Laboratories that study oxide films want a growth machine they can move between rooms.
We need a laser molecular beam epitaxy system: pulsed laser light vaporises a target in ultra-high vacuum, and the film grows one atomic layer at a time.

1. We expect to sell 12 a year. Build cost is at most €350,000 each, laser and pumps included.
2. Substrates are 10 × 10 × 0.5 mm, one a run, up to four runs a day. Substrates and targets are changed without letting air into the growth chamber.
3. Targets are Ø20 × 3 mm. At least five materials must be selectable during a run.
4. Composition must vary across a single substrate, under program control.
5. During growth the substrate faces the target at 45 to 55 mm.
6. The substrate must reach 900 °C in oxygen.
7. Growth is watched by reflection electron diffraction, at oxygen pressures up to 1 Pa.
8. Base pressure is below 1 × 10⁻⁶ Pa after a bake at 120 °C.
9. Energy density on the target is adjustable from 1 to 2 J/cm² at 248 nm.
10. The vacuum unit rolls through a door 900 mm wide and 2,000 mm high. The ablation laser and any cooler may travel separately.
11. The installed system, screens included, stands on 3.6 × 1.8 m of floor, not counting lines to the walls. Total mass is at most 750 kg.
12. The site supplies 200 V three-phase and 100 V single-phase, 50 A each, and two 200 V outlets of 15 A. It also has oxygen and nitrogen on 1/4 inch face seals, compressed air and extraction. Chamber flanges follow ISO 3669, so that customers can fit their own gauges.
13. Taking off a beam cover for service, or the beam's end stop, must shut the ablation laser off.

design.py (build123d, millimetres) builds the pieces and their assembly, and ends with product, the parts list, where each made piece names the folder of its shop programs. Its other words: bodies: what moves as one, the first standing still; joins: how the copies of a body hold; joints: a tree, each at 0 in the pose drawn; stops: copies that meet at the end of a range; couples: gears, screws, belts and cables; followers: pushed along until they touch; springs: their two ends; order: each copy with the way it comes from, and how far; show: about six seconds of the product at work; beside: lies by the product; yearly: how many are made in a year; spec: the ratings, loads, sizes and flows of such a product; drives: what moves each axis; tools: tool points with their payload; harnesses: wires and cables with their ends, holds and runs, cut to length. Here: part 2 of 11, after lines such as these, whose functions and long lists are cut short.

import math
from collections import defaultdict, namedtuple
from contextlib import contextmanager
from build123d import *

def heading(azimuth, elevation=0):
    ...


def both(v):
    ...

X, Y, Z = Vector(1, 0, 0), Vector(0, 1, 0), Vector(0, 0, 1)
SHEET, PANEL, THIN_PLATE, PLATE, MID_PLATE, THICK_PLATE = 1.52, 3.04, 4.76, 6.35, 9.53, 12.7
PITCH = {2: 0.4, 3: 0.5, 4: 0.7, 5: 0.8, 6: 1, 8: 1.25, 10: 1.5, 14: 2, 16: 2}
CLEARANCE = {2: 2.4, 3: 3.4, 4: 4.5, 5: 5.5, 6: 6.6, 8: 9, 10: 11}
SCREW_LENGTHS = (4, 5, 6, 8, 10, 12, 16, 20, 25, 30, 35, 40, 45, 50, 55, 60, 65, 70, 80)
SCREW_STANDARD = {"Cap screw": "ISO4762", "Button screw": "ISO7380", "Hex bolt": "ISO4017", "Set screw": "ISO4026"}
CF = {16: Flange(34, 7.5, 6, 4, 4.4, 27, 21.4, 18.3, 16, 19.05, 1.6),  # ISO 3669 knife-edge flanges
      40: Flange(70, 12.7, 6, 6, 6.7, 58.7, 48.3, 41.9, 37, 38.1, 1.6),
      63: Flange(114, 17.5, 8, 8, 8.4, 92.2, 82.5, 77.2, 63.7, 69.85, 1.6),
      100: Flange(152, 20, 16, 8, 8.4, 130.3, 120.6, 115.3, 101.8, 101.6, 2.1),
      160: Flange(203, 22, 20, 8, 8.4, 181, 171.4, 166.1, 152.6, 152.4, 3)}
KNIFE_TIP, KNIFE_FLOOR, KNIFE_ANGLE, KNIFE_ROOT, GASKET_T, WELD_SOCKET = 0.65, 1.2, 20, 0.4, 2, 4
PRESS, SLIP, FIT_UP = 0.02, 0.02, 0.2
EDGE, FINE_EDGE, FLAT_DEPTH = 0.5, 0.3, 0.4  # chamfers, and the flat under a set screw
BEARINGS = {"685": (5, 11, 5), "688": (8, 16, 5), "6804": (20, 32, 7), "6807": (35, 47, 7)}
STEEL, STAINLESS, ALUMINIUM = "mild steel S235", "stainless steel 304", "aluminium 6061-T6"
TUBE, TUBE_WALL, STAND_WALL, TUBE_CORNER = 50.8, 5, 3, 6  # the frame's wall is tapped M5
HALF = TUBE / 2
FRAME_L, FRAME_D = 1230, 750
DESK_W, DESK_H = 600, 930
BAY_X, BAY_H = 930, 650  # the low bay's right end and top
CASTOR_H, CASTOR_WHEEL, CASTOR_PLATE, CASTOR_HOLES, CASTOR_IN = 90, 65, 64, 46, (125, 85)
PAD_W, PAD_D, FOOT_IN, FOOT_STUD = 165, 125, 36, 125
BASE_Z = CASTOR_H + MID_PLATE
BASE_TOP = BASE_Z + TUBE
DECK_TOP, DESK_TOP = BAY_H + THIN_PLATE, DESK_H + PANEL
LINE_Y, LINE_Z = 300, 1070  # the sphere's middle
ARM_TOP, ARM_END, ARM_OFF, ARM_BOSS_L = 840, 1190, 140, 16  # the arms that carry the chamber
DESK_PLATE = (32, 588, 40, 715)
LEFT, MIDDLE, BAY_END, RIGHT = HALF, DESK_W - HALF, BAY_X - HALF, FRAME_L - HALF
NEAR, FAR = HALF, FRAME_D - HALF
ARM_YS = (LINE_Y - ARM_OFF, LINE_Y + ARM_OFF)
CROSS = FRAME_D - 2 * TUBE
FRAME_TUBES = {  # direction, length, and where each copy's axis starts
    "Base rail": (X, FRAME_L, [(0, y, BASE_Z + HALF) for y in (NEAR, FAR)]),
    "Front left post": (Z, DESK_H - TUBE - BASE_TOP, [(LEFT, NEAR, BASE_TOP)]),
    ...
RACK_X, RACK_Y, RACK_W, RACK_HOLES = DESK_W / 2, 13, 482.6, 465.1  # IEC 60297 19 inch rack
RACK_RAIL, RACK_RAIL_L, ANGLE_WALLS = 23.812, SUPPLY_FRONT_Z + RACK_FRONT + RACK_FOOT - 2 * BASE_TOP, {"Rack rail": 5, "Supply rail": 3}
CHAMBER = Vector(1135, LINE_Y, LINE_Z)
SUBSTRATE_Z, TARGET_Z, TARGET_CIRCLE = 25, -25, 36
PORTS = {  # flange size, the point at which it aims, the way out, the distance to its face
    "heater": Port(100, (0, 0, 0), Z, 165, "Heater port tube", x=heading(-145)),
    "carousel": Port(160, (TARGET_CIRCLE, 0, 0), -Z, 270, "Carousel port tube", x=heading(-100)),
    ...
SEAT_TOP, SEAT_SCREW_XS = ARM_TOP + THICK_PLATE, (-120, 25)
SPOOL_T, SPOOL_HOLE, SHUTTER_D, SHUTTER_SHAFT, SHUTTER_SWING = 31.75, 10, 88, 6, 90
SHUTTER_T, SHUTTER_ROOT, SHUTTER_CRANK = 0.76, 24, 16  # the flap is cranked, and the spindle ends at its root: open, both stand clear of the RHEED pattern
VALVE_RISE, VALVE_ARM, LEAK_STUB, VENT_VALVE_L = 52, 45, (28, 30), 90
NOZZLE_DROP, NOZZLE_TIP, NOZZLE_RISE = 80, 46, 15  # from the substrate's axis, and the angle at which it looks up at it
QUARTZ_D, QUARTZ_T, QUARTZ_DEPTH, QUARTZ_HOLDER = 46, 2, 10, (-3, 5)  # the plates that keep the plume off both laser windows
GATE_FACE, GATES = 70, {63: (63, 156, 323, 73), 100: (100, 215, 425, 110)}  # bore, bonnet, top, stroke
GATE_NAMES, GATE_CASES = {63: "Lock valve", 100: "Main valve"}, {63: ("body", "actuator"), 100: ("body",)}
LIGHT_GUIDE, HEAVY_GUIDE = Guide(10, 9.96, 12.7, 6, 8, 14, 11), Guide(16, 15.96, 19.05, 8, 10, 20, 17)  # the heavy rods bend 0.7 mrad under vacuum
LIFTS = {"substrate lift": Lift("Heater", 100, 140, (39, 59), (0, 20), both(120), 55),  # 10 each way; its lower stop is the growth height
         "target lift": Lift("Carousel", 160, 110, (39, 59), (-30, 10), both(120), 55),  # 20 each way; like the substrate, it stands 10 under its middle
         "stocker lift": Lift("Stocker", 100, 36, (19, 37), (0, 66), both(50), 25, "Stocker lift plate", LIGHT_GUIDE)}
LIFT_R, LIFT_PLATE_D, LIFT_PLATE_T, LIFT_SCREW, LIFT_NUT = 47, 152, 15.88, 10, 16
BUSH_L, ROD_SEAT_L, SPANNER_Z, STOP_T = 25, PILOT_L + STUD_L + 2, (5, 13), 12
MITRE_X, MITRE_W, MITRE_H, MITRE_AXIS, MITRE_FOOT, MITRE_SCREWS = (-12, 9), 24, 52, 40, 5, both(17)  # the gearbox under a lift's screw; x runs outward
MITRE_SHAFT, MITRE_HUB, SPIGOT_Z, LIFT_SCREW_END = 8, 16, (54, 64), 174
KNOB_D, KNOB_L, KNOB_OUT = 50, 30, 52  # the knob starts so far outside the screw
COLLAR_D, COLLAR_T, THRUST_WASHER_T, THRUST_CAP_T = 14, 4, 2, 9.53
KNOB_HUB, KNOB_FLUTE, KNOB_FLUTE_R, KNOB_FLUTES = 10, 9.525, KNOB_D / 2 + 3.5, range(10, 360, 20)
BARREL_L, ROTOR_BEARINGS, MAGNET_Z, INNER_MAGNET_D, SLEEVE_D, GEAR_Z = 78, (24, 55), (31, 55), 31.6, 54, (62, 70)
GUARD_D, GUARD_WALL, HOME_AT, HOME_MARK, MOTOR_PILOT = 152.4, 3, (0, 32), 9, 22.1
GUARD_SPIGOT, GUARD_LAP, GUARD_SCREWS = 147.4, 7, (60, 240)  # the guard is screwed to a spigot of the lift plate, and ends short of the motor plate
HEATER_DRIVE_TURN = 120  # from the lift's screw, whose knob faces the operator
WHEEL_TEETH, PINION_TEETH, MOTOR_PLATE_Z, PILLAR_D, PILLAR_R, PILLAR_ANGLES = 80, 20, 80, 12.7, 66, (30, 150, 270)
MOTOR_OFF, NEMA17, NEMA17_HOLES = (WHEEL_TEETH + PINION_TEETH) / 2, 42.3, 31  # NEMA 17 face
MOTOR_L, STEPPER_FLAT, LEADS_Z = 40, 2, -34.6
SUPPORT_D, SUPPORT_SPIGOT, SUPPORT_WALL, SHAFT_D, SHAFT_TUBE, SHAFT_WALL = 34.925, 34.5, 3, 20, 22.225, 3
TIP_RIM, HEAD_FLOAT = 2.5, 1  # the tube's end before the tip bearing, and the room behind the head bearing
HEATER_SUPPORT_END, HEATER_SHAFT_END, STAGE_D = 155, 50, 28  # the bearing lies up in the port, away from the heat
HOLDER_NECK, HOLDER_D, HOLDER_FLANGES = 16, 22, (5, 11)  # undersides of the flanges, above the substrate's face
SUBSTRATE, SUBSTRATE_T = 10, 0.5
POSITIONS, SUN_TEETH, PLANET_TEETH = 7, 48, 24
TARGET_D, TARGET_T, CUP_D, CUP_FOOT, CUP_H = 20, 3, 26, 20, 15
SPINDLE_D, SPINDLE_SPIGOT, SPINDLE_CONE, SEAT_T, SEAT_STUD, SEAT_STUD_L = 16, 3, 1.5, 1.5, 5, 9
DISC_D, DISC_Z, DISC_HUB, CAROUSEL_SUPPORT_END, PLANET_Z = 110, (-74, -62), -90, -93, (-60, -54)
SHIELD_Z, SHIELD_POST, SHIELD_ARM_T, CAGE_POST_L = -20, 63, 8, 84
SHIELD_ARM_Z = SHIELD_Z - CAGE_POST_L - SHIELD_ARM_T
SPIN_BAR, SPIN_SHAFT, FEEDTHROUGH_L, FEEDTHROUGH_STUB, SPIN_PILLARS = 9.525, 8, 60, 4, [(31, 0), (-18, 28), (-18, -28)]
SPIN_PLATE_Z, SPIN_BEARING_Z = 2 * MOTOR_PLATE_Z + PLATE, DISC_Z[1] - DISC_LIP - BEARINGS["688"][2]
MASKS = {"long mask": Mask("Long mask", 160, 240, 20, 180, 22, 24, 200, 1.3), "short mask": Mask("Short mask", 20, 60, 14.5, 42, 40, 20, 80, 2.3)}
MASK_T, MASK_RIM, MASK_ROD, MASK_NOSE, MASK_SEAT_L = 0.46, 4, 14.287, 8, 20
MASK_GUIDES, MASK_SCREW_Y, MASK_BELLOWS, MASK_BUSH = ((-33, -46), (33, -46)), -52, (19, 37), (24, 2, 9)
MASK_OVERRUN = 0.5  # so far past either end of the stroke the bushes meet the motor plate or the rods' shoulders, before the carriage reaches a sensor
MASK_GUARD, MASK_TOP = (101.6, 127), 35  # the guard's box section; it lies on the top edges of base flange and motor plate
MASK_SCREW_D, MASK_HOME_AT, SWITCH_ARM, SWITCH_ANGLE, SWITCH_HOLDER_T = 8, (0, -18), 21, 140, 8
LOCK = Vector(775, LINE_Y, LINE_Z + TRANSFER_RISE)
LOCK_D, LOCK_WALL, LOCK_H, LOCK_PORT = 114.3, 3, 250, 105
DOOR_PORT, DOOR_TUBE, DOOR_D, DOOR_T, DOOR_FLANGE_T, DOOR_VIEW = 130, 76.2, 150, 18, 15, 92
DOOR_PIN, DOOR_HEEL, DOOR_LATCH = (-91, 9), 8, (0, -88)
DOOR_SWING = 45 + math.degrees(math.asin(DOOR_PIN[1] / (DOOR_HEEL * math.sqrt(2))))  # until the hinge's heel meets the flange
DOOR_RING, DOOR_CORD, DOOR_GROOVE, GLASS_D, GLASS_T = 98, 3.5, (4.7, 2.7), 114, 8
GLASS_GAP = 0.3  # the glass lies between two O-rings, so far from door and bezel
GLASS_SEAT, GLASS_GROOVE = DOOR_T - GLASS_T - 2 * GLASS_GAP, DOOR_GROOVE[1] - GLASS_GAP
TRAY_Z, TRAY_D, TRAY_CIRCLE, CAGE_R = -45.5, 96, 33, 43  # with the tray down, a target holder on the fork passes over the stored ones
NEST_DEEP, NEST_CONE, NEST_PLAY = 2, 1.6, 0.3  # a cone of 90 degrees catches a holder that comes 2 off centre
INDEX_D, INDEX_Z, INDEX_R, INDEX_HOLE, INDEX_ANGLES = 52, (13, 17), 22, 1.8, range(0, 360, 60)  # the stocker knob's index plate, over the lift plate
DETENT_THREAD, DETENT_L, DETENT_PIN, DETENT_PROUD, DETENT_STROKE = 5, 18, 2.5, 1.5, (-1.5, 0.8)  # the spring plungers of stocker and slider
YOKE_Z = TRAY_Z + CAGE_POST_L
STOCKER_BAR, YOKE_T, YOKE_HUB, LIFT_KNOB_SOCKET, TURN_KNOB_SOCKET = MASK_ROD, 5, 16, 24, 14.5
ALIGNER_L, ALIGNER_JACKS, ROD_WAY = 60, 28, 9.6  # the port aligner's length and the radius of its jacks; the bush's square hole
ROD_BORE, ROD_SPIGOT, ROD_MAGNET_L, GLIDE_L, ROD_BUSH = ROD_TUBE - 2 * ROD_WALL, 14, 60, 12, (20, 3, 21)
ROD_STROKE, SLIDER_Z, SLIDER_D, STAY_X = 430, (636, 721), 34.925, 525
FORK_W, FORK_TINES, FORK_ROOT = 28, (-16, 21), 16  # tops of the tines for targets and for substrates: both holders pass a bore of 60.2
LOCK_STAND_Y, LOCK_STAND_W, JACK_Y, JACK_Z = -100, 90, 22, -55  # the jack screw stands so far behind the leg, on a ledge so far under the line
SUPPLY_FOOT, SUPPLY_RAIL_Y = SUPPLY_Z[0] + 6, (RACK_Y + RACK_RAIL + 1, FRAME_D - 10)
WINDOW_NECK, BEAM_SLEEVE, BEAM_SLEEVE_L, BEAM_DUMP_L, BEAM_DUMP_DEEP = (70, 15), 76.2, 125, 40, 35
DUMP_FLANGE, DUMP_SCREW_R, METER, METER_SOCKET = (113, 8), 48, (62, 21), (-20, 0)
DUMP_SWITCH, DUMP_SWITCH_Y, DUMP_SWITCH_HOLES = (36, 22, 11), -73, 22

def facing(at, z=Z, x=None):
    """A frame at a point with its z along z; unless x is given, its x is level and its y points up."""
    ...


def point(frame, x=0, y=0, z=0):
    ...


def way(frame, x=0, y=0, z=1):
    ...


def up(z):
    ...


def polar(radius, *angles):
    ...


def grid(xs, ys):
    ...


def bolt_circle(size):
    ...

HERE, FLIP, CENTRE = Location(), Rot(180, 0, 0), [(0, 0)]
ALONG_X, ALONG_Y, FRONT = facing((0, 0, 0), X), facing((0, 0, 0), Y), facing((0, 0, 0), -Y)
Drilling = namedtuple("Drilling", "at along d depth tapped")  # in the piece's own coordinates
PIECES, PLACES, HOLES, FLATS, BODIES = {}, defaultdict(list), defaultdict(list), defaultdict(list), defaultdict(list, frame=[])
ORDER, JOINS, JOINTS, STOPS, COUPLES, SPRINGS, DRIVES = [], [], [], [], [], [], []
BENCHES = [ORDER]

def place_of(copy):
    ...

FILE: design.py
def new_copy(name, place, body):
    PLACES[name].append(place)
    copy = f"{name}-{len(PLACES[name])}"
    BODIES[body].append(copy)
    return copy


def body_of(copy):
    return next(body for body, copies in BODIES.items() if copy in copies)


def join(how, copy, *others):
    JOINS.extend([copy, other, how] for other in others)


def put(name, *places, come=None, travel=60, body="frame", **joins):
    """One step of the order. The copies come from their own +z unless told otherwise; weld=, press= and the like name what they join."""
    copies = [new_copy(name, place, body) for place in places]
    BENCHES[-1].append({"put": copies, "from": way(places[0]) if come is None else come, "travel": travel})
    for how, others in joins.items():
        for copy in copies:
            join(how, copy, *([others] if isinstance(others, str) else others))
    return copies if len(copies) > 1 else copies[0]


def unit(names, place, bodies=None, come=None, travel=60):
    """The parts of one bought unit, in one step."""
    copies = [new_copy(name, place, body) for name, body in zip(names, bodies or ["frame"] * len(names))]
    BENCHES[-1].append({"put": copies, "from": way(place) if come is None else come, "travel": travel})
    return copies


def by_path(*moves):
    """The last step takes these straight moves, told from its place outward."""
    BENCHES[-1][-1] = {"put": BENCHES[-1][-1]["put"], "path": moves}


@contextmanager
def bench(name, come, travel=80):
    """What is put inside is built aside, and then goes in as one."""
    BENCHES.append([])
    yield
    steps = BENCHES.pop()
    BENCHES[-1] += [{"group": name, "steps": steps}, {"put": ["@" + name], "from": come, "travel": travel}]


def drill(copy, mouth, d, depth, tapped=False):
    own = place_of(copy).inverse() * mouth
    hole = Drilling(tuple(round(v, 6) for v in own.position), tuple(round(v, 9) for v in -way(own)), d, round(depth, 6), tapped)
    holes = HOLES[copy.rpartition("-")[0]]
    if not any(math.dist(hole.at, other.at) < 0.01 and hole.d == other.d for other in holes):
        holes.append(hole)


def standard_screw(kind, d, length):
    name = f"{kind} M{d}x{length}"
    PIECES[name] = {"bought": f"{SCREW_STANDARD[kind]} M{d}x{length}", "material": STAINLESS, "finish": "stainless"}
    return name


def fasten(kind, d, face, spots, through, into, grip, reach=None, depth=None, hole=None, aside=None):
    """Screws at spots on the face of the tapped copy (z out of it), through copies that are grip thick. into: one copy, or one for each spot.

    With aside they go in one by one, after a first move along that vector, or from so far outside their circle; a dict gives it screw by screw.
    """
    length = max(n for n in SCREW_LENGTHS if n <= grip + (reach or 2 * d))
    tapped = [into] * len(spots) if isinstance(into, str) else into
    for (x, y), copy in zip(spots, tapped):
        drill(copy, face * Pos(x, y), d, depth or math.ceil(length - grip + 2 * PITCH[d]), True)
        for passed in [through] if isinstance(through, str) else through:
            drill(passed, face * Pos(x, y, grip), hole or CLEARANCE[d], grip)
    name = standard_screw(kind, d, length)
    for k, batch in enumerate([spots] if aside is None else [[spot] for spot in spots]):
        put(name, *[face * Pos(x, y, grip) for x, y in batch], travel=length + 0.5, body=body_of(tapped[0]))
        move = aside.get(k) if isinstance(aside, dict) else aside
        if move:
            by_path(way(face) * (length + 0.5), move if isinstance(move, Vector) else way(face, *batch[0], 0).normalized() * move)


def set_screw(d, axis, hub, shaft_radius, hub_radius, angle=0, flat=None):
    """A radial set screw through a hub on the z of axis; its tip bears on the shaft, which gets a flat if it is named."""
    length, radial, mouth = 5, axis * Rot(0, 0, angle) * ALONG_X, min(hub_radius, shaft_radius + 2.5 * d)
    drill(hub, radial * up(mouth), d, mouth - shaft_radius + 1, True)
    if mouth < hub_radius:
        drill(hub, radial * up(hub_radius), CLEARANCE[d], hub_radius - mouth)
    tip = radial * up(shaft_radius - FLAT_DEPTH * bool(flat))
    if flat:
        seat, flats = place_of(flat).inverse() * tip, FLATS[flat.rpartition("-")[0]]
        if not any((seat.position - other.position).length < 0.01 for other, _ in flats):
            flats.append((seat, d + 1))
    return put(standard_screw("Set screw", d, length), tip * up(length), travel=hub_radius - shaft_radius + 2, body=body_of(hub))


def e_clip(size, place, body):
    return put(f"E-clip {size}", place, come=way(place, -1, 0, 0), travel=2 * size + 2, body=body)


def gasket(size, face):
    return put(f"CF{size} gasket", face, travel=20)


def flange_bolts(size, face, through, into, grip=None, kind="Hex bolt", blind=None, aside=0, reach=None):
    """The bolts of a CF joint, in holes that are tapped through the flange, or blind to that depth."""
    f = CF[size]
    reach = reach or (blind - 1.5 if blind else min(f.thick, 1.7 * f.bolt))
    fasten("Cap screw" if size == 16 else kind, f.bolt, face, bolt_circle(size), through, into, grip or f.thick, reach, blind or f.thick, f.hole, aside)


def bolt_on(size, face, into, names, bodies=None, travel=40, spin=0, **words):
    """Gasket, unit and bolts on a tapped CF face."""
    gasket(size, face)
    copies = unit(names, face * Rot(0, 0, spin), bodies, travel=travel)
    flange_bolts(size, face, copies[0], into, **words)
    return copies


def bearing(size, place, inner_body, outer_body, come=None, travel=40):
    return unit([f"Bearing {size} inner ring", f"Bearing {size} outer ring"], place, [inner_body, outer_body], come, travel)


def joint(name, kind, on, frame, **more):
    """A joint about or along the z of frame; it moves the body of the same name."""
    JOINTS.append({"name": name, "type": kind, "on": on, "moves": name, "at": frame.position, "axis": way(frame), **more})


def stop(name, at, *between):
    STOPS.append({"joint": name, "at": at, "between": between})


def placed(name, piece):
    return [place * piece for place in PLACES[name]]


# ======== Layout, in the order of assembly
# ---- Frame: square tube, MIG welded and powder coated
def weld_tubes(tubes, frame=HERE):
    """Puts each tube, and welds it to those before it on which it butts."""
    done = {}
    for name, (along, length, starts) in tubes.items():
        for start in starts:
            across = (Vector(1, 1, 1) - along) * HALF
            low, high = Vector(start) - across, Vector(start) + along * length + across
            shared = {c: sorted(min(b, q) - max(a, p) for a, b, p, q in zip(low, high, *box)) for c, box in done.items()}
            met = [c for c, s in shared.items() if s[0] > -0.01 and s[1] > HALF]
            done[put(name, frame * facing(start, along), come=Z, weld=met)] = (low, high)


def cap_tubes(tubes, ends):
    for copy, far_ends in ends.items():
        for far in far_ends:
            put("Tube cap", place_of(copy) * (up(tubes[copy.rpartition("-")[0]][1]) if far else FLIP), weld=copy)


def panel(name, face, centre, spots, into, thick=SHEET, d=5, reach=8.5, depth=None):
    """A flat panel on a face, with button screws."""
    copy = put(name, face * Pos(*centre))
    fasten("Button screw", d, face, spots, copy, into, thick, reach, depth)
    return copy


def middle(*ranges):
    return [(a + b) / 2 for a, b in ranges]


def span(*ranges):
    return [b - a for a, b in ranges]


weld_tubes(FRAME_TUBES)
PLACES["Desk side rail"][1] = facing((MIDDLE, TUBE + CROSS, DESK_H - HALF), -Y)  # the right one lies end for end
cap_tubes(FRAME_TUBES, {"Base rail-1": (0, 1), "Base rail-2": (0, 1), "Desk front rail-1": (0, 1), "Desk rear rail-1": (0, 1),
                        "Bay rail-1": (1,), "Bay rail-2": (1,), "Chamber arm-1": (0, 1), "Chamber arm-2": (0, 1)})
put("Rack rail", facing((TUBE, RACK_Y, BASE_TOP)), come=X, weld="Front left post-1")
put("Rack rail", facing((DESK_W - TUBE, RACK_Y, BASE_TOP + RACK_RAIL_L), -Z, -X), come=-X, weld="Front right post-1")
put("Supply rail", facing((TUBE, SUPPLY_RAIL_Y[0], SUPPLY_FOOT), Y, X), come=X, weld=["Front left post-1", "Rear post-1"])
put("Supply rail", facing((DESK_W - TUBE, SUPPLY_RAIL_Y[1], SUPPLY_FOOT), -Y, -X), come=-X, weld=["Front right post-1", "Rear post-2"])
for x, y in grid((0, FRAME_L), (0, FRAME_D)):
    sx, sy, rail = (-1 if x else 1), (-1 if y else 1), "Base rail-2" if y else "Base rail-1"
    put("Corner pad", facing((x, y, BASE_Z - MID_PLATE / 2), Z * (sx * sy), X * sx), come=-Z, weld=rail)
    drill(rail, facing((x + sx * FOOT_IN, y + sy * HALF, BASE_Z), -Z), 18, TUBE_WALL)
for k, (x, y) in enumerate(grid((0, FRAME_L), (0, FRAME_D)), 1):
    sx, sy = (-1 if x else 1), (-1 if y else 1)
    under = Pos(x + sx * CASTOR_IN[0], y + sy * CASTOR_IN[1], CASTOR_H)
    fork, _ = unit(["Castor fork", "Castor wheel"], under * Rot(0, 0, -90), come=-Z)  # they swivel and roll once the feet are screwed up
    fasten("Hex bolt", 6, under * FLIP, grid(both(CASTOR_HOLES / 2), both(CASTOR_HOLES / 2)), fork, f"Corner pad-{k}", 3, 17, MID_PLATE, aside=30)
    put("Levelling foot", Pos(x + sx * FOOT_IN, y + sy * HALF, 0), come=-Z)
for x, (k, y) in grid(SEAT_SCREW_XS, list(enumerate(ARM_YS, 1))):
    drill(f"Chamber arm-{k}", place_of(put("Arm boss", Pos(CHAMBER.X + x, y, ARM_TOP), weld=f"Chamber arm-{k}")), 16, TUBE_WALL)
TREAD = ((BAY_X + 3, FRAME_L - 3), (3, FRAME_D - 3))
tread = panel("Tread plate", up(BASE_TOP), middle(*TREAD), grid((BAY_X + 20, FRAME_L - 20), (NEAR, FAR)), ["Base rail-1", "Base rail-2"] * 2, PANEL)
DECK = ((DESK_W + 3, BAY_X - TUBE - 6), (12, FRAME_D))
deck = panel("Bay deck", up(BAY_H), middle(*DECK), grid((DESK_W + 110, BAY_X - 80), (NEAR, FAR)), ["Bay rail-1", "Bay rail-2"] * 2, THIN_PLATE, reach=6)
FLOOR = ((TUBE + 6, DESK_W - TUBE - 6), (TUBE - 16, FRAME_D - 2))
rack_floor = panel("Rack floor", up(BASE_TOP), middle(*FLOOR), grid((120, DESK_W - 120), (NEAR + 16, FAR + 16)), ["Base rail-1", "Base rail-2"] * 2, PANEL, 4, 5)
desk = panel("Desk plate", up(DESK_H), middle(DESK_PLATE[:2], DESK_PLATE[2:]), grid((LEFT + 15, MIDDLE - 15), (75, FRAME_D - 75)), ["Desk side rail-1"] * 2 + ["Desk side rail-2"] * 2, PANEL)


# ---- Growth chamber: TIG welded from inside, electropolished
FACE = {name: facing(CHAMBER + Vector(p.aim) + p.out * p.long, p.out, p.x) for name, p in PORTS.items()}


def tube_end(size, face):
    return face * up(WELD_SOCKET - CF[size].thick)


def weld_flange(size, face, tube, tapped=True):
    return put(f"CF{size} {'tapped' if tapped else 'through'} flange", face * FLIP, come=way(face), travel=20, weld=tube)


with bench("chamber", Z, 120):
    lower = put("Lower shell", Pos(CHAMBER))
    upper = put("Upper shell", Pos(CHAMBER), weld=lower)
    port_tubes = {name: put(p.tube, tube_end(p.size, FACE[name]), weld=upper if FACE[name].position.Z >= LINE_Z else lower) for name, p in PORTS.items()}
    seat = put("Chamber seat", Pos(CHAMBER.X, LINE_Y, ARM_TOP), come=-Z, weld=port_tubes["carousel"])
    FLANGE = {name: weld_flange(p.size, FACE[name], port_tubes[name], p.tapped) for name, p in PORTS.items() if name not in ("gas", "relief")}
    put("Burst disc", place_of(port_tubes["relief"]), travel=20, weld=port_tubes["relief"])  # it looks away from the operator
    FLANGE["gas"] = put("Gas inlet flange", FACE["gas"] * FLIP, come=way(FACE["gas"]), travel=20, weld=port_tubes["gas"])
    NOZZLE = facing(CHAMBER, Z, Vector(PORTS["gas"].out.X, PORTS["gas"].out.Y))
    put("Gas nozzle", NOZZLE, weld=FLANGE["gas"])
    by_path(PORTS["gas"].out * -50, way(NOZZLE, -NOZZLE_TIP, 0, 0) + X * TARGET_CIRCLE, Z * -380)
    for port in ("laser", "power"):
        quartz_seat = FACE[port] * up(-QUARTZ_DEPTH)
        put("Quartz holder", quartz_seat, travel=25, weld=FLANGE[port])  # three tacks
        put("Quartz shield", quartz_seat, travel=25)
        put("Bore ring 47", quartz_seat * up(QUARTZ_T + 0.1), travel=25)
    bolt_on(63, FACE["laser"], FLANGE["laser"], ["Laser window flange", "Laser window glass"], travel=25)
    cover = put("Beam sleeve", FACE["laser"] * up(CF[63].thick), travel=20)
    set_screw(4, place_of(cover) * up(10), cover, WINDOW_NECK[0] / 2, BEAM_SLEEVE / 2)
    # The beam ends on an energy meter inside the dump, which stays screwed on; taken off, it opens the lasers' loop
    gasket(63, FACE["power"])
    power_window = unit(["Laser window flange", "Laser window glass"], FACE["power"], travel=25)[0]
    dump_mount = put("Dump mount", FACE["power"] * up(CF[63].thick), travel=20)
    flange_bolts(63, FACE["power"], [power_window, dump_mount], FLANGE["power"], CF[63].thick + THIN_PLATE, "Cap screw")
    face = place_of(dump_mount) * up(THIN_PLATE)
    with bench("beam dump", way(face), 20):
        dump = put("Beam dump", face)
        energy_meter = put("Energy meter", face * up(BEAM_DUMP_DEEP), come=-way(face))
        fasten("Button screw", 6, place_of(energy_meter), CENTRE, dump, energy_meter, BEAM_DUMP_L - BEAM_DUMP_DEEP, 7)
    fasten("Cap screw", 5, face, grid(both(DUMP_SCREW_R), [0]), dump, dump_mount, DUMP_FLANGE[1], THIN_PLATE, THIN_PLATE)
    dump_switch = put("Dump switch", face * Pos(0, DUMP_SWITCH_Y), travel=20)
    fasten("Button screw", 4, place_of(dump_switch), grid(both(DUMP_SWITCH_HOLES / 2), [0]), dump_switch, dump_mount, DUMP_SWITCH[2], 7, THIN_PLATE)
fasten("Hex bolt", 8, place_of(seat), grid(SEAT_SCREW_XS, both(ARM_OFF)), seat, [f"Arm boss-{k}" for k in range(1, 5)], THICK_PLATE, depth=ARM_BOSS_L)


def shuttered_window(name, port, parts, tilt, opened, knob):
    """A double-sided flange with a flap on a small rotary feedthrough, under a window."""
    face = FACE[port]
    gasket(100, face)
    shaft = face * Rot(0, 0, tilt) * up(SPOOL_T / 2) * ALONG_X
    with bench(name, way(face), 90):
        spool = put("Side port spool", face * Rot(0, 0, tilt))
        with bench(name + " feedthrough", way(shaft), 110):
            case, spindle = unit(["Shutter feedthrough", knob], shaft, ["frame", name])
            PLACES[knob][-1] = turned_shaft = shaft * Rot(0, 0, opened)
        join("weld", case, spool)
        flat = turned_shaft * FRONT * up(SHUTTER_SHAFT / 2 - 1)
        flap = put("Shutter flap", flat, come=-way(face), body=name)
        fasten("Button screw", 3, flat, grid([0], (SHUTTER_ROOT + 7, SHUTTER_ROOT + 15)), flap, spindle, SHUTTER_T, depth=5)
    gasket(100, face * up(SPOOL_T))
    frame = unit(parts, face * up(SPOOL_T), travel=40)[0]
    flange_bolts(100, face, [spool, frame], FLANGE[port], SPOOL_T + CF[100].thick)
    joint(name, "hinge", "frame", shaft, range=[-opened, SHUTTER_SWING - opened], holds_by=[case, spindle])
    for at in (-opened, SHUTTER_SWING - opened):
        stop(name, at, spindle, case)


shuttered_window("screen shutter", "screen", ["Screen flange", "Screen glass"], -90, 0, "Long shutter spindle")
bolt_on(16, FACE["manometer"], FLANGE["manometer"], ["Capacitance gauge"])
VALVE, VALVE_OUTLET = {}, facing((VALVE_ARM, 0, VALVE_RISE), X)
for name, port, parts, spin in (("leak valve", "gas", ["Leak valve", "Leak valve knob"], 180), ("bypass valve", "bypass", ["Angle valve", "Angle valve knob"], 0),
                                ("vent valve", "vent", ["Angle valve", "Angle valve knob"], 0)):
    VALVE[name] = bolt_on(16, FACE[port], FLANGE[port], parts, ["frame", name], 20, spin, aside=22 * (port == "bypass"))
    joint(name, "hinge", "frame", FACE[port], holds_by=VALVE[name])  # the knob works a spindle inside, and stops after several turns


def gate_valve(name, label, size, face, flange, spin, newtons):
    """An air-driven gate valve on a through flange; gives its body and its outer face."""
    gasket(size, face)
    place = face * Rot(0, 0, spin)
    *fixed, gate = unit([f"{label} {kind}" for kind in (*GATE_CASES[size], "gate")], place, ["frame"] * len(GATE_CASES[size]) + [name], travel=30)
    body, actuator = fixed[0], fixed[-1]
    flange_bolts(size, face * FLIP, flange, body, blind=12, aside={**dict.fromkeys((1, 3, 4, 5, 6), Z * -40), **dict.fromkeys((10, 11, 12), Z * 20)} if size == 100 else 0)
    joint(name, "slide", "frame", place * up(GATE_FACE / 2) * ALONG_Y, range=[0, GATES[size][3]])
    DRIVES.append({"joint": name, "by": [actuator, gate], "rated": newtons, "peak": newtons, "speed": 70, "brake": False})
    return body, face * up(GATE_FACE)


# ---- Lifts: a hand screw moves a plate on two rods against a welded bellows
def lift_heights(name):
    """The top of the base flange, and the outer face of the moving plate."""
    lift = LIFTS[name]
    return CF[lift.size].thick, CF[lift.size].thick + lift.bellows + LIFT_PLATE_T


def mitre_drive(name, screw_axis):
    """The screw stands in a mitre gearbox, which takes its thrust and brings the knob out, clear of the bellows."""
    knob_body, screw_body, out = name + " knob", name + " screw", way(screw_axis, 1, 0, 0)
    case, output, shaft = unit(["Mitre gearbox", "Mitre output", "Mitre input"], screw_axis, ["frame", screw_body, knob_body], out)
    fasten("Cap screw", 4, screw_axis, grid([0], MITRE_SCREWS), case, f"{LIFTS[name].label} base flange-1", MITRE_FOOT, aside=out * 50)
    screw = put("Lift screw", screw_axis, travel=140, body=screw_body)
    set_screw(4, screw_axis * up(*middle(SPIGOT_Z)), output, MITRE_SHAFT / 2, MITRE_HUB / 2, flat=screw)
    knob_axis = screw_axis * up(MITRE_AXIS) * ALONG_X
    knob = put("Lift knob", knob_axis * up(KNOB_OUT), body=knob_body)
    set_screw(4, place_of(knob) * up(KNOB_HUB / 2), knob, MITRE_SHAFT / 2, 10, 90, shaft)
    joint(knob_body, "hinge", "frame", knob_axis * up(MITRE_X[1]), range=knob_range(name))
    joint(screw_body, "hinge", "frame", screw_axis * up(MITRE_AXIS))
    COUPLES.append({"follows": screw_body, "drive": knob_body, "ratio": 1, "between": [output, shaft], "unit": True})
    return screw


def knob_range(name):
    return sorted(-360 * t / PITCH[LIFT_SCREW] for t in LIFTS[name].travel)


def lift_stage(name, face, support=True):
    lift, (foot, top) = LIFTS[name], lift_heights(name)
    screw_axis, spots, ends = face * Pos(LIFT_R, 0, foot), polar(LIFT_R, *lift.rods), face * up(top + lift.travel[1])
    rod_places, bush_places = ([face * Pos(x, y, z) for x, y in spots] for z in (foot, top - lift.bush))
    nut_place = face * Pos(LIFT_R, 0, top - LIFT_PLATE_T)
    base = put(f"{lift.label} base flange", face)
    bellows = put(f"{lift.label} bellows", face * up(foot), weld=base)
    if support:  # both lips of the bellows are TIG welded and leak-tested while nothing stands round them; rods and screw then come in through the plate
        with bench(name + " plate", way(face), 440):
            plate = put(lift.plate, face * up(top), body=name)
            tube = put(f"{lift.label} support tube", face * up(top - LIFT_PLATE_T + WELD_SOCKET), come=-way(face), body=name, weld=plate)
        nut = put("Lift nut", nut_place, body=name, press=plate)
        by_path(way(face) * -20, way(face, 60, 0, 0))
        rods = put(f"{lift.label} guide rod", *rod_places, travel=190)
        bushes = put("Long guide bush", *bush_places, travel=90, body=name, press=plate)  # the plate lies on a prop while they are pressed
        screw = mitre_drive(name, screw_axis)
        end_stops = put("Stop washer", *[ends * Pos(x, y) for x, y in spots])
        for washer, rod, spot in zip(end_stops, rods, spots):
            fasten("Cap screw", 5, ends, [spot], washer, rod, STOP_T)
    else:
        tube, knob_body = None, name + " knob"
        rods = put(f"{lift.label} guide rod", *rod_places)
        put("Thrust washer", screw_axis)
        screw = put("Stocker lift screw", screw_axis, body=knob_body)
        cap = put("Thrust cap", screw_axis, travel=220)
        fasten("Button screw", 4, screw_axis, grid([0], both(14)), cap, base, THRUST_CAP_T)
        with bench(name + " plate", way(face), 440):
            plate = put(lift.plate, face * up(top), body=name)
            bushes = put("Guide bush", *bush_places, body=name, press=plate)
            nut = put("Lift nut", nut_place, come=-way(face), body=name, press=plate)
        end_stops = [put("Stocker bridge", ends)]
        fasten("Cap screw", 5, ends, spots, end_stops, rods, THICK_PLATE)
        knob = put("Stocker lift knob", ends * Pos(LIFT_R, 0, THICK_PLATE + 1), body=knob_body)
        set_screw(4, place_of(knob) * up(10), knob, LIFT_SCREW / 2, 28.5, flat=screw)
        joint(knob_body, "hinge", "frame", screw_axis, range=knob_range(name))
    joint(name, "slide", "frame", face * up(top), range=list(lift.travel))
    COUPLES.append({"follows": name, "drive": body_of(screw), "ratio": -PITCH[LIFT_SCREW] / 360, "between": [nut, screw]})
    stop(name, lift.travel[0], bushes[0], rods[0])
    stop(name, lift.travel[1], bushes[0], end_stops[0])
    SPRINGS.append({"copy": bellows, "from": ["frame", point(face, z=foot)], "to": [name, point(face, z=foot + lift.bellows)]})
    return base, plate, tube, face * up(top)


def rotary_drive(name, carrier, face, plate, shaft_name):
    """A hollow shaft that magnets turn through the wall of its barrel, from a stepper and a spur pair.

    The head bearing floats in the barrel. With its ring off, the wheel slides off the barrel with both its bearings, and frees the flange's screws.
    """
    out = way(face)
    put("CF40 gasket", face, body=carrier, travel=20)
    with bench(name + " barrel", out, 460):
        barrel = put("Drive barrel", face, body=carrier)
        with bench(name + " rotor", -out):
            shaft = put(shaft_name, face, body=name)
            inner = put("Inner magnet ring", face * up(MAGNET_Z[0]), body=name)
            set_screw(3, place_of(inner) * up(4), inner, SHAFT_D / 2, INNER_MAGNET_D / 2, 90, shaft)
            rear = bearing("6804", face * up(ROTOR_BEARINGS[1]), name, carrier)
            put("Shaft ring 20", face * up(GEAR_Z[0]), body=name, travel=10)
    flange_bolts(40, face, barrel, plate, kind="Cap screw", blind=12)
    with bench(name + " sleeve", out):
        wheel = put("Drive wheel", face, body=name)
        rear_outer = bearing("6807", face * up(ROTOR_BEARINGS[1]), carrier, name, -out)
        outer = put("Outer magnet ring", face * up(MAGNET_Z[0]), come=-out, body=name, glue=wheel)
        front_outer = bearing("6807", face * up(ROTOR_BEARINGS[0]), carrier, name, -out)
        put("Bore ring 47", face * up(ROTOR_BEARINGS[0]) * FLIP, body=name, travel=10)
    put("Shaft ring 35", face * up(GEAR_Z[0]), body=carrier, travel=25)
    join("press", shaft, rear[0])
    join("press", wheel, front_outer[1], rear_outer[1])
    join("magnet", inner, outer)  # they turn as one without touching, through the barrel's wall
    spots, deck_face = polar(PILLAR_R, *PILLAR_ANGLES), face * up(MOTOR_PLATE_Z)
    pillars = put("Motor pillar", *[face * Pos(x, y) for x, y in spots], body=carrier)
    guard = put("Drive guard", place_of(plate), travel=MOTOR_PLATE_Z + GUARD_LAP + 5, body=carrier)
    for angle in GUARD_SCREWS:
        fasten("Button screw", 3, place_of(plate) * Rot(0, 0, angle) * facing((GUARD_SPIGOT / 2, 0, -GUARD_LAP / 2), X), CENTRE, guard, plate, (GUARD_D - GUARD_SPIGOT) / 2, 4)
    motor_face, rotor = deck_face * Pos(-MOTOR_OFF, 0, PLATE) * FLIP, name + " motor"
    with bench(name + " motor plate", out):
        motor_plate = put("Motor plate", deck_face, body=carrier)
        case, motor_shaft = unit(["Stepper motor", "Stepper shaft"], motor_face, [carrier, rotor], out)
        fasten("Cap screw", 3, motor_face, grid(both(NEMA17_HOLES / 2), both(NEMA17_HOLES / 2)), motor_plate, case, PLATE, 4, 4.5)
        pinion = put("Drive pinion", face * Pos(-MOTOR_OFF, 0, GEAR_Z[0]) * Rot(0, 0, 180 + 180 / PINION_TEETH), come=-out, body=rotor)
        set_screw(3, face * Pos(-MOTOR_OFF, 0, GEAR_Z[0] + 11.5), pinion, STEPPER_FLAT, 7.5, -90)
        put("Home sensor", face * Pos(*HOME_AT, GEAR_Z[1] + 1), body=carrier)
    fasten("Cap screw", 5, deck_face, spots, motor_plate, pillars, PLATE, 14)
    joint(rotor, "hinge", carrier, face * Pos(-MOTOR_OFF, 0, GEAR_Z[0]))
    COUPLES.append({"follows": rotor, "drive": name, "ratio": -round(out.Z) * WHEEL_TEETH / PINION_TEETH, "between": [pinion, wheel]})
    DRIVES.append({"joint": name, "by": [case, motor_shaft], "rated": 1.0, "peak": 1.5, "speed": 120, "brake": False})
    return shaft, barrel, motor_plate


def tip_bearing(tube_end, shaft, tube):
    """The shaft's second bearing locates it: each ring lies between a shoulder and a retaining ring. z of tube_end points into the tube."""
    seat = tube_end * up(TIP_RIM)
    bearing("6804", seat, body_of(shaft), body_of(tube), -way(seat), 120)
    for ring, holder in (("Bore ring 32", tube), ("Shaft ring 20", shaft)):
        put(ring, seat * FLIP, travel=120, body=body_of(holder))


# ---- Substrate heater: laser light comes down the hollow shaft onto the back of the holder
MIDDLE_OF_CHAMBER = Pos(CHAMBER)
gasket(100, FACE["heater"])
with bench("heater", Z, 150):
    heater_base, plate, tube, top = lift_stage("substrate lift", FACE["heater"])
    top = top * Rot(0, 0, HEATER_DRIVE_TURN)
    shaft, barrel, motor_plate = rotary_drive("substrate turn", "substrate lift", top, plate, "Heater shaft")
    tip_bearing(MIDDLE_OF_CHAMBER * up(HEATER_SUPPORT_END), shaft, tube)
    stage = put("Substrate stage", MIDDLE_OF_CHAMBER * up(SUBSTRATE_Z), come=-Z, body="substrate turn")
    set_screw(3, MIDDLE_OF_CHAMBER * up(HEATER_SHAFT_END + 7), stage, SHAFT_D / 2, STAGE_D / 2, flat=shaft)
    with bench("sample", -X):
        holder = put("Substrate holder", MIDDLE_OF_CHAMBER * up(SUBSTRATE_Z), body="substrate turn", rests=stage)
        put("Substrate", MIDDLE_OF_CHAMBER * up(SUBSTRATE_Z), come=-Z, body="substrate turn", glue=holder)  # fired on with platinum paste
    by_path(Z, X * -40)
    put("CF16 gasket", top * up(BARREL_L), body="substrate lift")
    heater_window = unit(["Heater window flange", "Heater window glass"], top * up(BARREL_L), ["substrate lift"] * 2)[0]
    flange_bolts(16, top * up(BARREL_L), heater_window, barrel, blind=8)
    head_face = top * up(MOTOR_PLATE_Z + PLATE)
    focus_head = put("Focusing head", head_face, body="substrate lift")
    fasten("Button screw", 6, head_face, SPIN_PILLARS[1:], focus_head, motor_plate, 5, PLATE + 1, PLATE)
    with bench("pyrometer", Z):
        pyrometer_arm = put("Pyrometer arm", head_face * up(80), body="substrate lift")
        pyrometer = put("Pyrometer", head_face * Pos(60, 0, 80), come=-Z, body="substrate lift")
        fasten("Cap screw", 4, place_of(pyrometer), grid([0], both(10)), pyrometer_arm, pyrometer, THIN_PLATE)
    fasten("Cap screw", 4, head_face * up(80), grid(both(14), [0]), pyrometer_arm, focus_head, THIN_PLATE)
flange_bolts(100, FACE["heater"], heater_base, FLANGE["heater"], kind="Cap screw", reach=15)
joint("substrate turn", "hinge", "substrate lift", MIDDLE_OF_CHAMBER * up(HEATER_SUPPORT_END), range=[-180, 180])

# ---- Target carousel: the hollow shaft indexes the disc, the inner one spins all targets through a sun gear
CAROUSEL = MIDDLE_OF_CHAMBER * Pos(TARGET_CIRCLE, 0)
TARGET_ANGLES = [180 + k * 360 / POSITIONS for k in range(POSITIONS - 1)]  # the seventh place is empty


def target_holder(place, body):
    """A cup whose seat is screwed up as the target is polished down, and locked by a set screw."""
    cup = put("Target holder", place, body=body)
    target_seat = put("Target seat", place * up(CUP_H), body=body)
    set_screw(3, place * up(9.5), cup, SEAT_STUD / 2, HOLDER_NECK / 2, 90)
    return cup, target_seat


gasket(160, FACE["carousel"])

with bench("carousel", -Z, 256):
    carousel_base, plate, tube, top = lift_stage("target lift", FACE["carousel"])
    shaft, barrel, motor_plate = rotary_drive("target index", "target lift", top, plate, "Index shaft")
    tip_bearing(CAROUSEL * up(CAROUSEL_SUPPORT_END) * FLIP, shaft, tube)
    shield_arm = put("Shield arm", CAROUSEL * up(SHIELD_ARM_Z), body="target lift")
    set_screw(3, CAROUSEL * up(SHIELD_ARM_Z + 4), shield_arm, SUPPORT_D / 2, 23.5, -90)
    with bench("disc", Z):
        disc = put("Carousel disc", CAROUSEL, body="target index")
        inner, outer = bearing("688", CAROUSEL * up(SPIN_BEARING_Z), "target spin", "target index", -Z)
    set_screw(4, CAROUSEL * up(DISC_HUB + 7), disc, SHAFT_D / 2, 15, flat=shaft)
    put("CF16 gasket", top * up(BARREL_L), body="target lift")
    with bench("spin shaft", -Z, 460):
        feed_case, feed_shaft = unit(["Rotary feedthrough", "Feedthrough shaft"], top * up(BARREL_L), ["target lift", "target spin"])
        spin_shaft = put("Spin shaft", top * up(BARREL_L), come=Z, body="target spin")
        set_screw(3, top * up(BARREL_L - 8), spin_shaft, FEEDTHROUGH_STUB / 2, SPIN_BAR / 2, flat=feed_shaft)
    flange_bolts(16, top * up(BARREL_L), feed_case, barrel, blind=8)
    join("press", outer, disc)
    sun = put("Sun gear", CAROUSEL * up(PLANET_Z[0]), body="target spin")
    set_screw(3, CAROUSEL * up(PLANET_Z[1] + 4), sun, SPIN_SHAFT / 2, 9, flat=spin_shaft)
    for k, angle in enumerate(TARGET_ANGLES, 1):
        name = f"target {k}"
        axis = CAROUSEL * Pos(*polar(TARGET_CIRCLE, angle)[0]) * Rot(0, 0, angle * (1 + SUN_TEETH / PLANET_TEETH) + 180 + 180 / PLANET_TEETH)
        with bench(name + " spindle", Z):
            spindle = put("Target spindle", axis * up(PLANET_Z[0]), body=name)
            pair = [bearing("685", axis * up(DISC_Z[1] - n * BEARINGS["685"][2]), name, "target index", -Z, 20) for n in (1, 2)]
        e_clip(3.2, axis * up(DISC_Z[0] - FIT_UP) * FLIP, name)
        join("press", spindle, *[rings[0] for rings in pair])
        with bench(name + " holder", Z):
            cup, target_seat = target_holder(axis * up(TARGET_Z - TARGET_T - CUP_H), name)
        join("rests", cup, spindle)
        put("Target", axis * up(TARGET_Z - TARGET_T), body=name, rests=target_seat)
        joint(name, "hinge", "target index", axis * up(DISC_Z[1]))
        COUPLES.append({"follows": name, "drive": "target spin", "ratio": -SUN_TEETH / PLANET_TEETH, "between": [spindle, sun]})
    shield_post = put("Cage post", CAROUSEL * Pos(0, SHIELD_POST, SHIELD_ARM_Z + SHIELD_ARM_T), body="target lift")
    shield = put("Target shield", CAROUSEL * up(SHIELD_Z), body="target lift")
    fasten("Button screw", 4, place_of(shield), [(0, SHIELD_POST)], shield, shield_post, 0.91)
    coupling = put("Spin coupling", top * up(BARREL_L + FEEDTHROUGH_L + 3), body="target spin")
    set_screw(3, place_of(coupling) * up(6), coupling, 3, 8, 180, feed_shaft)
    pillars = put("Motor pillar", *[top * Pos(x, y, MOTOR_PLATE_Z + PLATE) for x, y in SPIN_PILLARS], body="target lift")
    with bench("spin motor", -Z):
        spin_plate = put("Spin motor plate", top * up(SPIN_PLATE_Z), body="target lift")
        spin_motor = unit(["Spin motor", "Spin motor shaft"], top * up(SPIN_PLATE_Z + PLATE) * FLIP, ["target lift", "target spin"], -Z)
        fasten("Cap screw", 3, place_of(spin_motor[0]), grid(both(NEMA17_HOLES / 2), both(NEMA17_HOLES / 2)), spin_plate, spin_motor[0], PLATE, 4, 4.5)
    fasten("Cap screw", 5, place_of(spin_plate), SPIN_PILLARS, spin_plate, pillars, PLATE, 14)
    set_screw(3, place_of(coupling) * up(18), coupling, 3, 8, 180, spin_motor[1])
flange_bolts(160, FACE["carousel"], carousel_base, FLANGE["carousel"], kind="Cap screw", aside=dict.fromkeys((0, 19), Z * -60))
joint("target index", "hinge", "target lift", CAROUSEL * up(DISC_HUB), range=[-180, 180])
joint("target spin", "hinge", "target index", CAROUSEL * up(DISC_Z[1]))
DRIVES.append({"joint": "target spin", "by": spin_motor, "rated": 0.3, "peak": 0.4, "speed": 90, "brake": False, "with": "target index"})


# ---- Mask drives: a lead screw stepper pushes a rod in through a welded bellows
for name, mask in MASKS.items():
    face, foot = FACE[name], CF[40].thick
    carriage_face = face * up(foot + mask.bellows)
    end_face = carriage_face * up(BUSH_L + MASK_OVERRUN)
    motor_face = end_face * Pos(0, MASK_SCREW_Y, PLATE) * Rot(0, 180, 0)
    gasket(40, face)
    with bench(name, way(face), 200):
        base = put("Mask base flange", face)
        put("Mask rod bush", face * up(MASK_BUSH[1]), come=-way(face), press=base)
        bellows = put(f"{mask.label} bellows", face * up(foot), weld=base)
        rods = put(f"{mask.label} guide rod", *[face * Pos(x, y, foot) for x, y in MASK_GUIDES])
        switch_arm = carriage_face * Pos(*MASK_GUIDES[1], -mask.stroke - 1) * Rot(0, 0, SWITCH_ANGLE)
        switch_holder = put("Switch holder", switch_arm * up(-2 * SWITCH_HOLDER_T), travel=240)
        set_screw(4, place_of(switch_holder) * up(SWITCH_HOLDER_T / 2), switch_holder, LIGHT_GUIDE.foot / 2, 11, -90)
        put("Home sensor", switch_arm * Pos(0, SWITCH_ARM) * FLIP, come=way(face))
        with bench(name + " carriage", way(face), 320):
            carriage = put("Mask carriage", carriage_face, body=name)
            rod = put(f"{mask.label} rod", carriage_face, come=-way(face), body=name, weld=carriage)
            bushes = put("Guide bush", *[carriage_face * Pos(x, y) for x, y in MASK_GUIDES], body=name, press=carriage)
            nut_face = carriage_face * Pos(0, MASK_SCREW_Y, LIFT_PLATE_T)
            nut = put("Mask nut", nut_face, body=name)
            fasten("Cap screw", 3, nut_face, polar(8, 0, 180), nut, carriage, 3.5, 6.5, hole=3.5)
        with bench(name + " motor", way(face), 220):
            end_plate = put("Mask motor plate", end_face)
            case, screw = unit(["Mask motor", f"{mask.label} screw"], motor_face, ["frame", name + " screw"], way(face), 210)
            fasten("Cap screw", 3, motor_face, grid(both(NEMA17_HOLES / 2), both(NEMA17_HOLES / 2)), end_plate, case, PLATE, 4, 4.5)
            put("Home sensor", carriage_face * Pos(*MASK_HOME_AT, LIFT_PLATE_T + 1))
        fasten("Cap screw", 5, end_face, MASK_GUIDES, end_plate, rods, PLATE, 6)
        flat = facing(CHAMBER + Vector(PORTS[name].aim) + Z * mask.seat + PORTS[name].out * mask.rod_end, Z, PORTS[name].out)
        blade = put(mask.label, flat, travel=10, body=name)
        fasten("Button screw", 3, flat, grid((5, 14), [0]), blade, rod, MASK_T, 6, 8)
    if name == "short mask":  # its blade stands to one side, so it passes the port off centre
        by_path(way(face) * 4, Y * -7, way(face) * 200)
    flange_bolts(40, face, base, FLANGE[name], kind="Cap screw", aside={0: 20, 1: 20, 2: Z * 30, 3: 32, 4: way(face) * 20, 5: 32})
    if name == "long mask":  # the short one lies inside the optics hood
        guard = put("Mask guard", face * Pos(0, MASK_TOP + GUARD_WALL - MASK_GUARD[1] / 2), travel=350)
        for edge, z in ((base, foot / 2), (end_plate, PLATE / 2)):
            fasten("Cap screw", 3, place_of(edge) * facing((18, MASK_TOP, z), Y), CENTRE, guard, edge, GUARD_WALL, 7)
    joint(name, "slide", "frame", carriage_face * FLIP, range=[-MASK_OVERRUN, mask.stroke + MASK_OVERRUN])
    stop(name, -MASK_OVERRUN, bushes[0], end_plate)
    stop(name, mask.stroke + MASK_OVERRUN, bushes[0], rods[0])
    joint(name + " screw", "hinge", "frame", motor_face)
    COUPLES.append({"follows": name + " screw", "drive": name, "ratio": -180, "between": [screw, nut], "unit": True})
    DRIVES.append({"joint": name, "by": [case, screw], "rated": 200, "peak": 300, "speed": 15, "brake": False})
    SPRINGS.append({"copy": bellows, "from": ["frame", point(face, z=foot)], "to": [name, carriage_face.position]})


# ---- Load lock
lock_valve, lock_valve_face = gate_valve("lock gate", "Lock valve", 63, FACE["transfer"], FLANGE["transfer"], 0, 700)
LOCK_FACE = {name: facing(LOCK + out * far, out, x) for name, out, far, x in (
    ("gate", X, LOCK_PORT, None), ("rod", -X, LOCK_PORT, None), ("gauges", Y, LOCK_PORT, None), ("door", -Y, DOOR_PORT, None),
    ("top", Z, LOCK_H / 2, heading(-35)), ("bottom", -Z, LOCK_H / 2, X))}
lock_stand = put("Lock stand", Pos(LOCK.X, LINE_Y + LOCK_STAND_Y, DECK_TOP))
fasten("Cap screw", 5, place_of(lock_stand), grid(both(30), [-46]), lock_stand, deck, PLATE, 6, THIN_PLATE)
gasket(63, lock_valve_face)
with bench("lock", -X):
    lock_body = put("Lock body", Pos(LOCK))
    LOCK_FLANGE = {}
    for name, size, tube in (("gate", 63, "Lock port tube"), ("rod", 63, "Lock port tube"), ("gauges", 40, "Lock gauge tube")):
        LOCK_FLANGE[name] = weld_flange(size, LOCK_FACE[name], put(tube, tube_end(size, LOCK_FACE[name]), weld=lock_body), name == "rod")
    door_tube = put("Door tube", LOCK_FACE["door"] * up(WELD_SOCKET - DOOR_FLANGE_T), weld=lock_body)
    door_flange = put("Door flange", LOCK_FACE["door"], weld=door_tube)
    for name, flange in (("top", "Lock flange"), ("bottom", "Lock reducer")):
        LOCK_FLANGE[name] = put(flange, LOCK_FACE[name] * FLIP, come=way(LOCK_FACE[name]), weld=lock_body)
by_path(X * -90, Z * 300)
flange_bolts(63, lock_valve_face, LOCK_FLANGE["gate"], lock_valve, blind=12, aside=30)
JACK = Pos(LOCK) * Pos(0, LOCK_STAND_Y + JACK_Y)  # it is wound up to the door's tube once the lock is bolted on
drill(lock_stand, JACK * up(JACK_Z), 8, PLATE, True)
put(standard_screw("Hex bolt", 8, 30), JACK * up(-DOOR_TUBE / 2 - 30) * FLIP, travel=31)
set_screw(3, JACK * up(JACK_Z - PLATE / 2), lock_stand, 4, LOCK_STAND_W / 2, 180)

face = LOCK_FACE["door"]
put("Door O-ring", face * up(-DOOR_GROOVE[1] / 2))
with bench("door", -Y):
    door = put("Lock door", face, body="door")
    pane = face * up(GLASS_SEAT + GLASS_GAP)
    put("Door O-ring", pane * up(-DOOR_GROOVE[1] / 2), body="door")
    put("Door glass", pane, body="door")
    put("Door O-ring", pane * up(GLASS_T + DOOR_GROOVE[1] / 2), body="door")
    bezel = put("Door bezel", face * up(DOOR_T), body="door")
    fasten("Cap screw", 4, face * up(DOOR_T), polar(64, *range(45, 360, 90)), bezel, door, THIN_PLATE, 9)
door_axis = face * Pos(DOOR_PIN[0], 0, DOOR_PIN[1]) * FRONT
put("Door pin", door_axis * up(-25), come=Z, press=door_flange)
latch = put("Door screw", face * Pos(*DOOR_LATCH, DOOR_T), body="door screw")
joint("door screw", "screw", "frame", place_of(latch), pitch=PITCH[6], range=[0, 3600], comes_out=True)
joint("door", "hinge", "frame", door_axis, range=[0, DOOR_SWING], after={"door screw": 3600}, holds_by="hand")
stop("door", 0, door, door_flange)
stop("door", DOOR_SWING, door, door_flange)

# The stocker has places for four target holders and two substrate holders; half of them are free for what comes out of the chamber
TRAY_TARGETS, TRAY_SUBSTRATES = polar(TRAY_CIRCLE, 60, 120, 240, 300), polar(TRAY_CIRCLE, 0, 180)
NESTS = {CUP_FOOT + NEST_PLAY: TRAY_TARGETS, HOLDER_NECK + NEST_PLAY: TRAY_SUBSTRATES}
FOLLOWERS = []


def spring_plunger(name, frame, case, pin, track):
    """The spring inside the case presses the pin onto its track."""
    joint(name, "slide", body_of(case), frame, range=list(DETENT_STROKE))
    FOLLOWERS.append({"joint": name, "between": [pin, track], "toward": 1})
    for at in DETENT_STROKE:
        stop(name, at, pin, case)


gasket(100, LOCK_FACE["top"])
with bench("stocker", Z, 185):
    stocker_base, plate, _, top = lift_stage("stocker lift", LOCK_FACE["top"], support=False)
    put("Mask rod bush", LOCK_FACE["top"] * up(MASK_BUSH[1]), come=-Z, press=stocker_base)  # the shaft's second bearing: a push on the tray stays off the feedthrough's stub
    DETENT = top * Pos(-INDEX_R, 0, INDEX_Z[0] + (DETENT_PIN - math.sqrt(DETENT_PIN ** 2 - INDEX_HOLE ** 2)) / 2 - DETENT_PROUD)
    detent = unit(["Detent plunger", "Detent pin"], DETENT, ["stocker lift", "stocker detent"], travel=20)
    drill(plate, top * Pos(-INDEX_R, 0), DETENT_THREAD, 9, True)
    put("CF16 gasket", top, body="stocker lift")
    with bench("stocker shaft", Z, 170):
        feed_case, feed_shaft = unit(["Rotary feedthrough", "Feedthrough shaft"], top, ["stocker lift", "stocker turn"])
        stocker_shaft = put("Stocker shaft", top, come=-Z, body="stocker turn")
        set_screw(3, top * up(-8), stocker_shaft, FEEDTHROUGH_STUB / 2, STOCKER_BAR / 2, flat=feed_shaft)
    flange_bolts(16, top, feed_case, plate, blind=8)
    knob = put("Stocker knob", top * up(FEEDTHROUGH_L + 1), body="stocker turn")
    by_path(Z * 62, way(top, -80, 0, 0))
    set_screw(4, place_of(knob) * up(8), knob, 3, 17, 180, feed_shaft)
    with bench("cage", -Z):
        tray = put("Stocker tray", Pos(LOCK) * up(TRAY_Z), body="stocker turn")
        CAGE_POSTS = polar(CAGE_R, 90, 270)
        posts = put("Cage post", *[place_of(tray) * Pos(x, y) for x, y in CAGE_POSTS], body="stocker turn")
        yoke = put("Stocker yoke", Pos(LOCK) * up(YOKE_Z), body="stocker turn")
        fasten("Cap screw", 4, place_of(yoke), CAGE_POSTS, yoke, posts, 5)
    set_screw(3, place_of(yoke) * up(11), yoke, SPIN_SHAFT / 2, 9, flat=stocker_shaft)
    for k, (x, y) in enumerate(TRAY_TARGETS[::2], 1):
        with bench(f"spare holder {k}", Z):
            join("rests", target_holder(place_of(tray) * Pos(x, y, -NEST_DEEP), "stocker turn")[0], tray)
        by_path(Z * 5, Vector(x, y) * 2)
    put("Gradient holder", place_of(tray) * Pos(*TRAY_SUBSTRATES[1], -NEST_DEEP - SUBSTRATE_T), body="stocker turn", rests=tray)
    by_path(Z * 5, Vector(TRAY_SUBSTRATES[1]) * 2)
flange_bolts(100, LOCK_FACE["top"], stocker_base, LOCK_FLANGE["top"])
joint("stocker turn", "hinge", "stocker lift", top, holds_by=[feed_case, feed_shaft])
spring_plunger("stocker detent", DETENT, *detent, knob)

# The transfer rod: the slider's magnet drags the rod's through the wall of the tube. The square rod keeps the fork level, and the aligner aims it at the stage
face = LOCK_FACE["rod"]
FORK_Z = LOCK.X - LOCK_PORT - CHAMBER.X + ROD_STROKE
ROD_Z, ROD_MAGNET_Z, GLIDE_Z = FORK_Z + FORK_ROOT + 3, SLIDER_Z[0] + GLIDE_L, SLIDER_Z[0] + GLIDE_L + ROD_MAGNET_L
ROD_FACE = face * up(ALIGNER_L)
gasket(63, face)
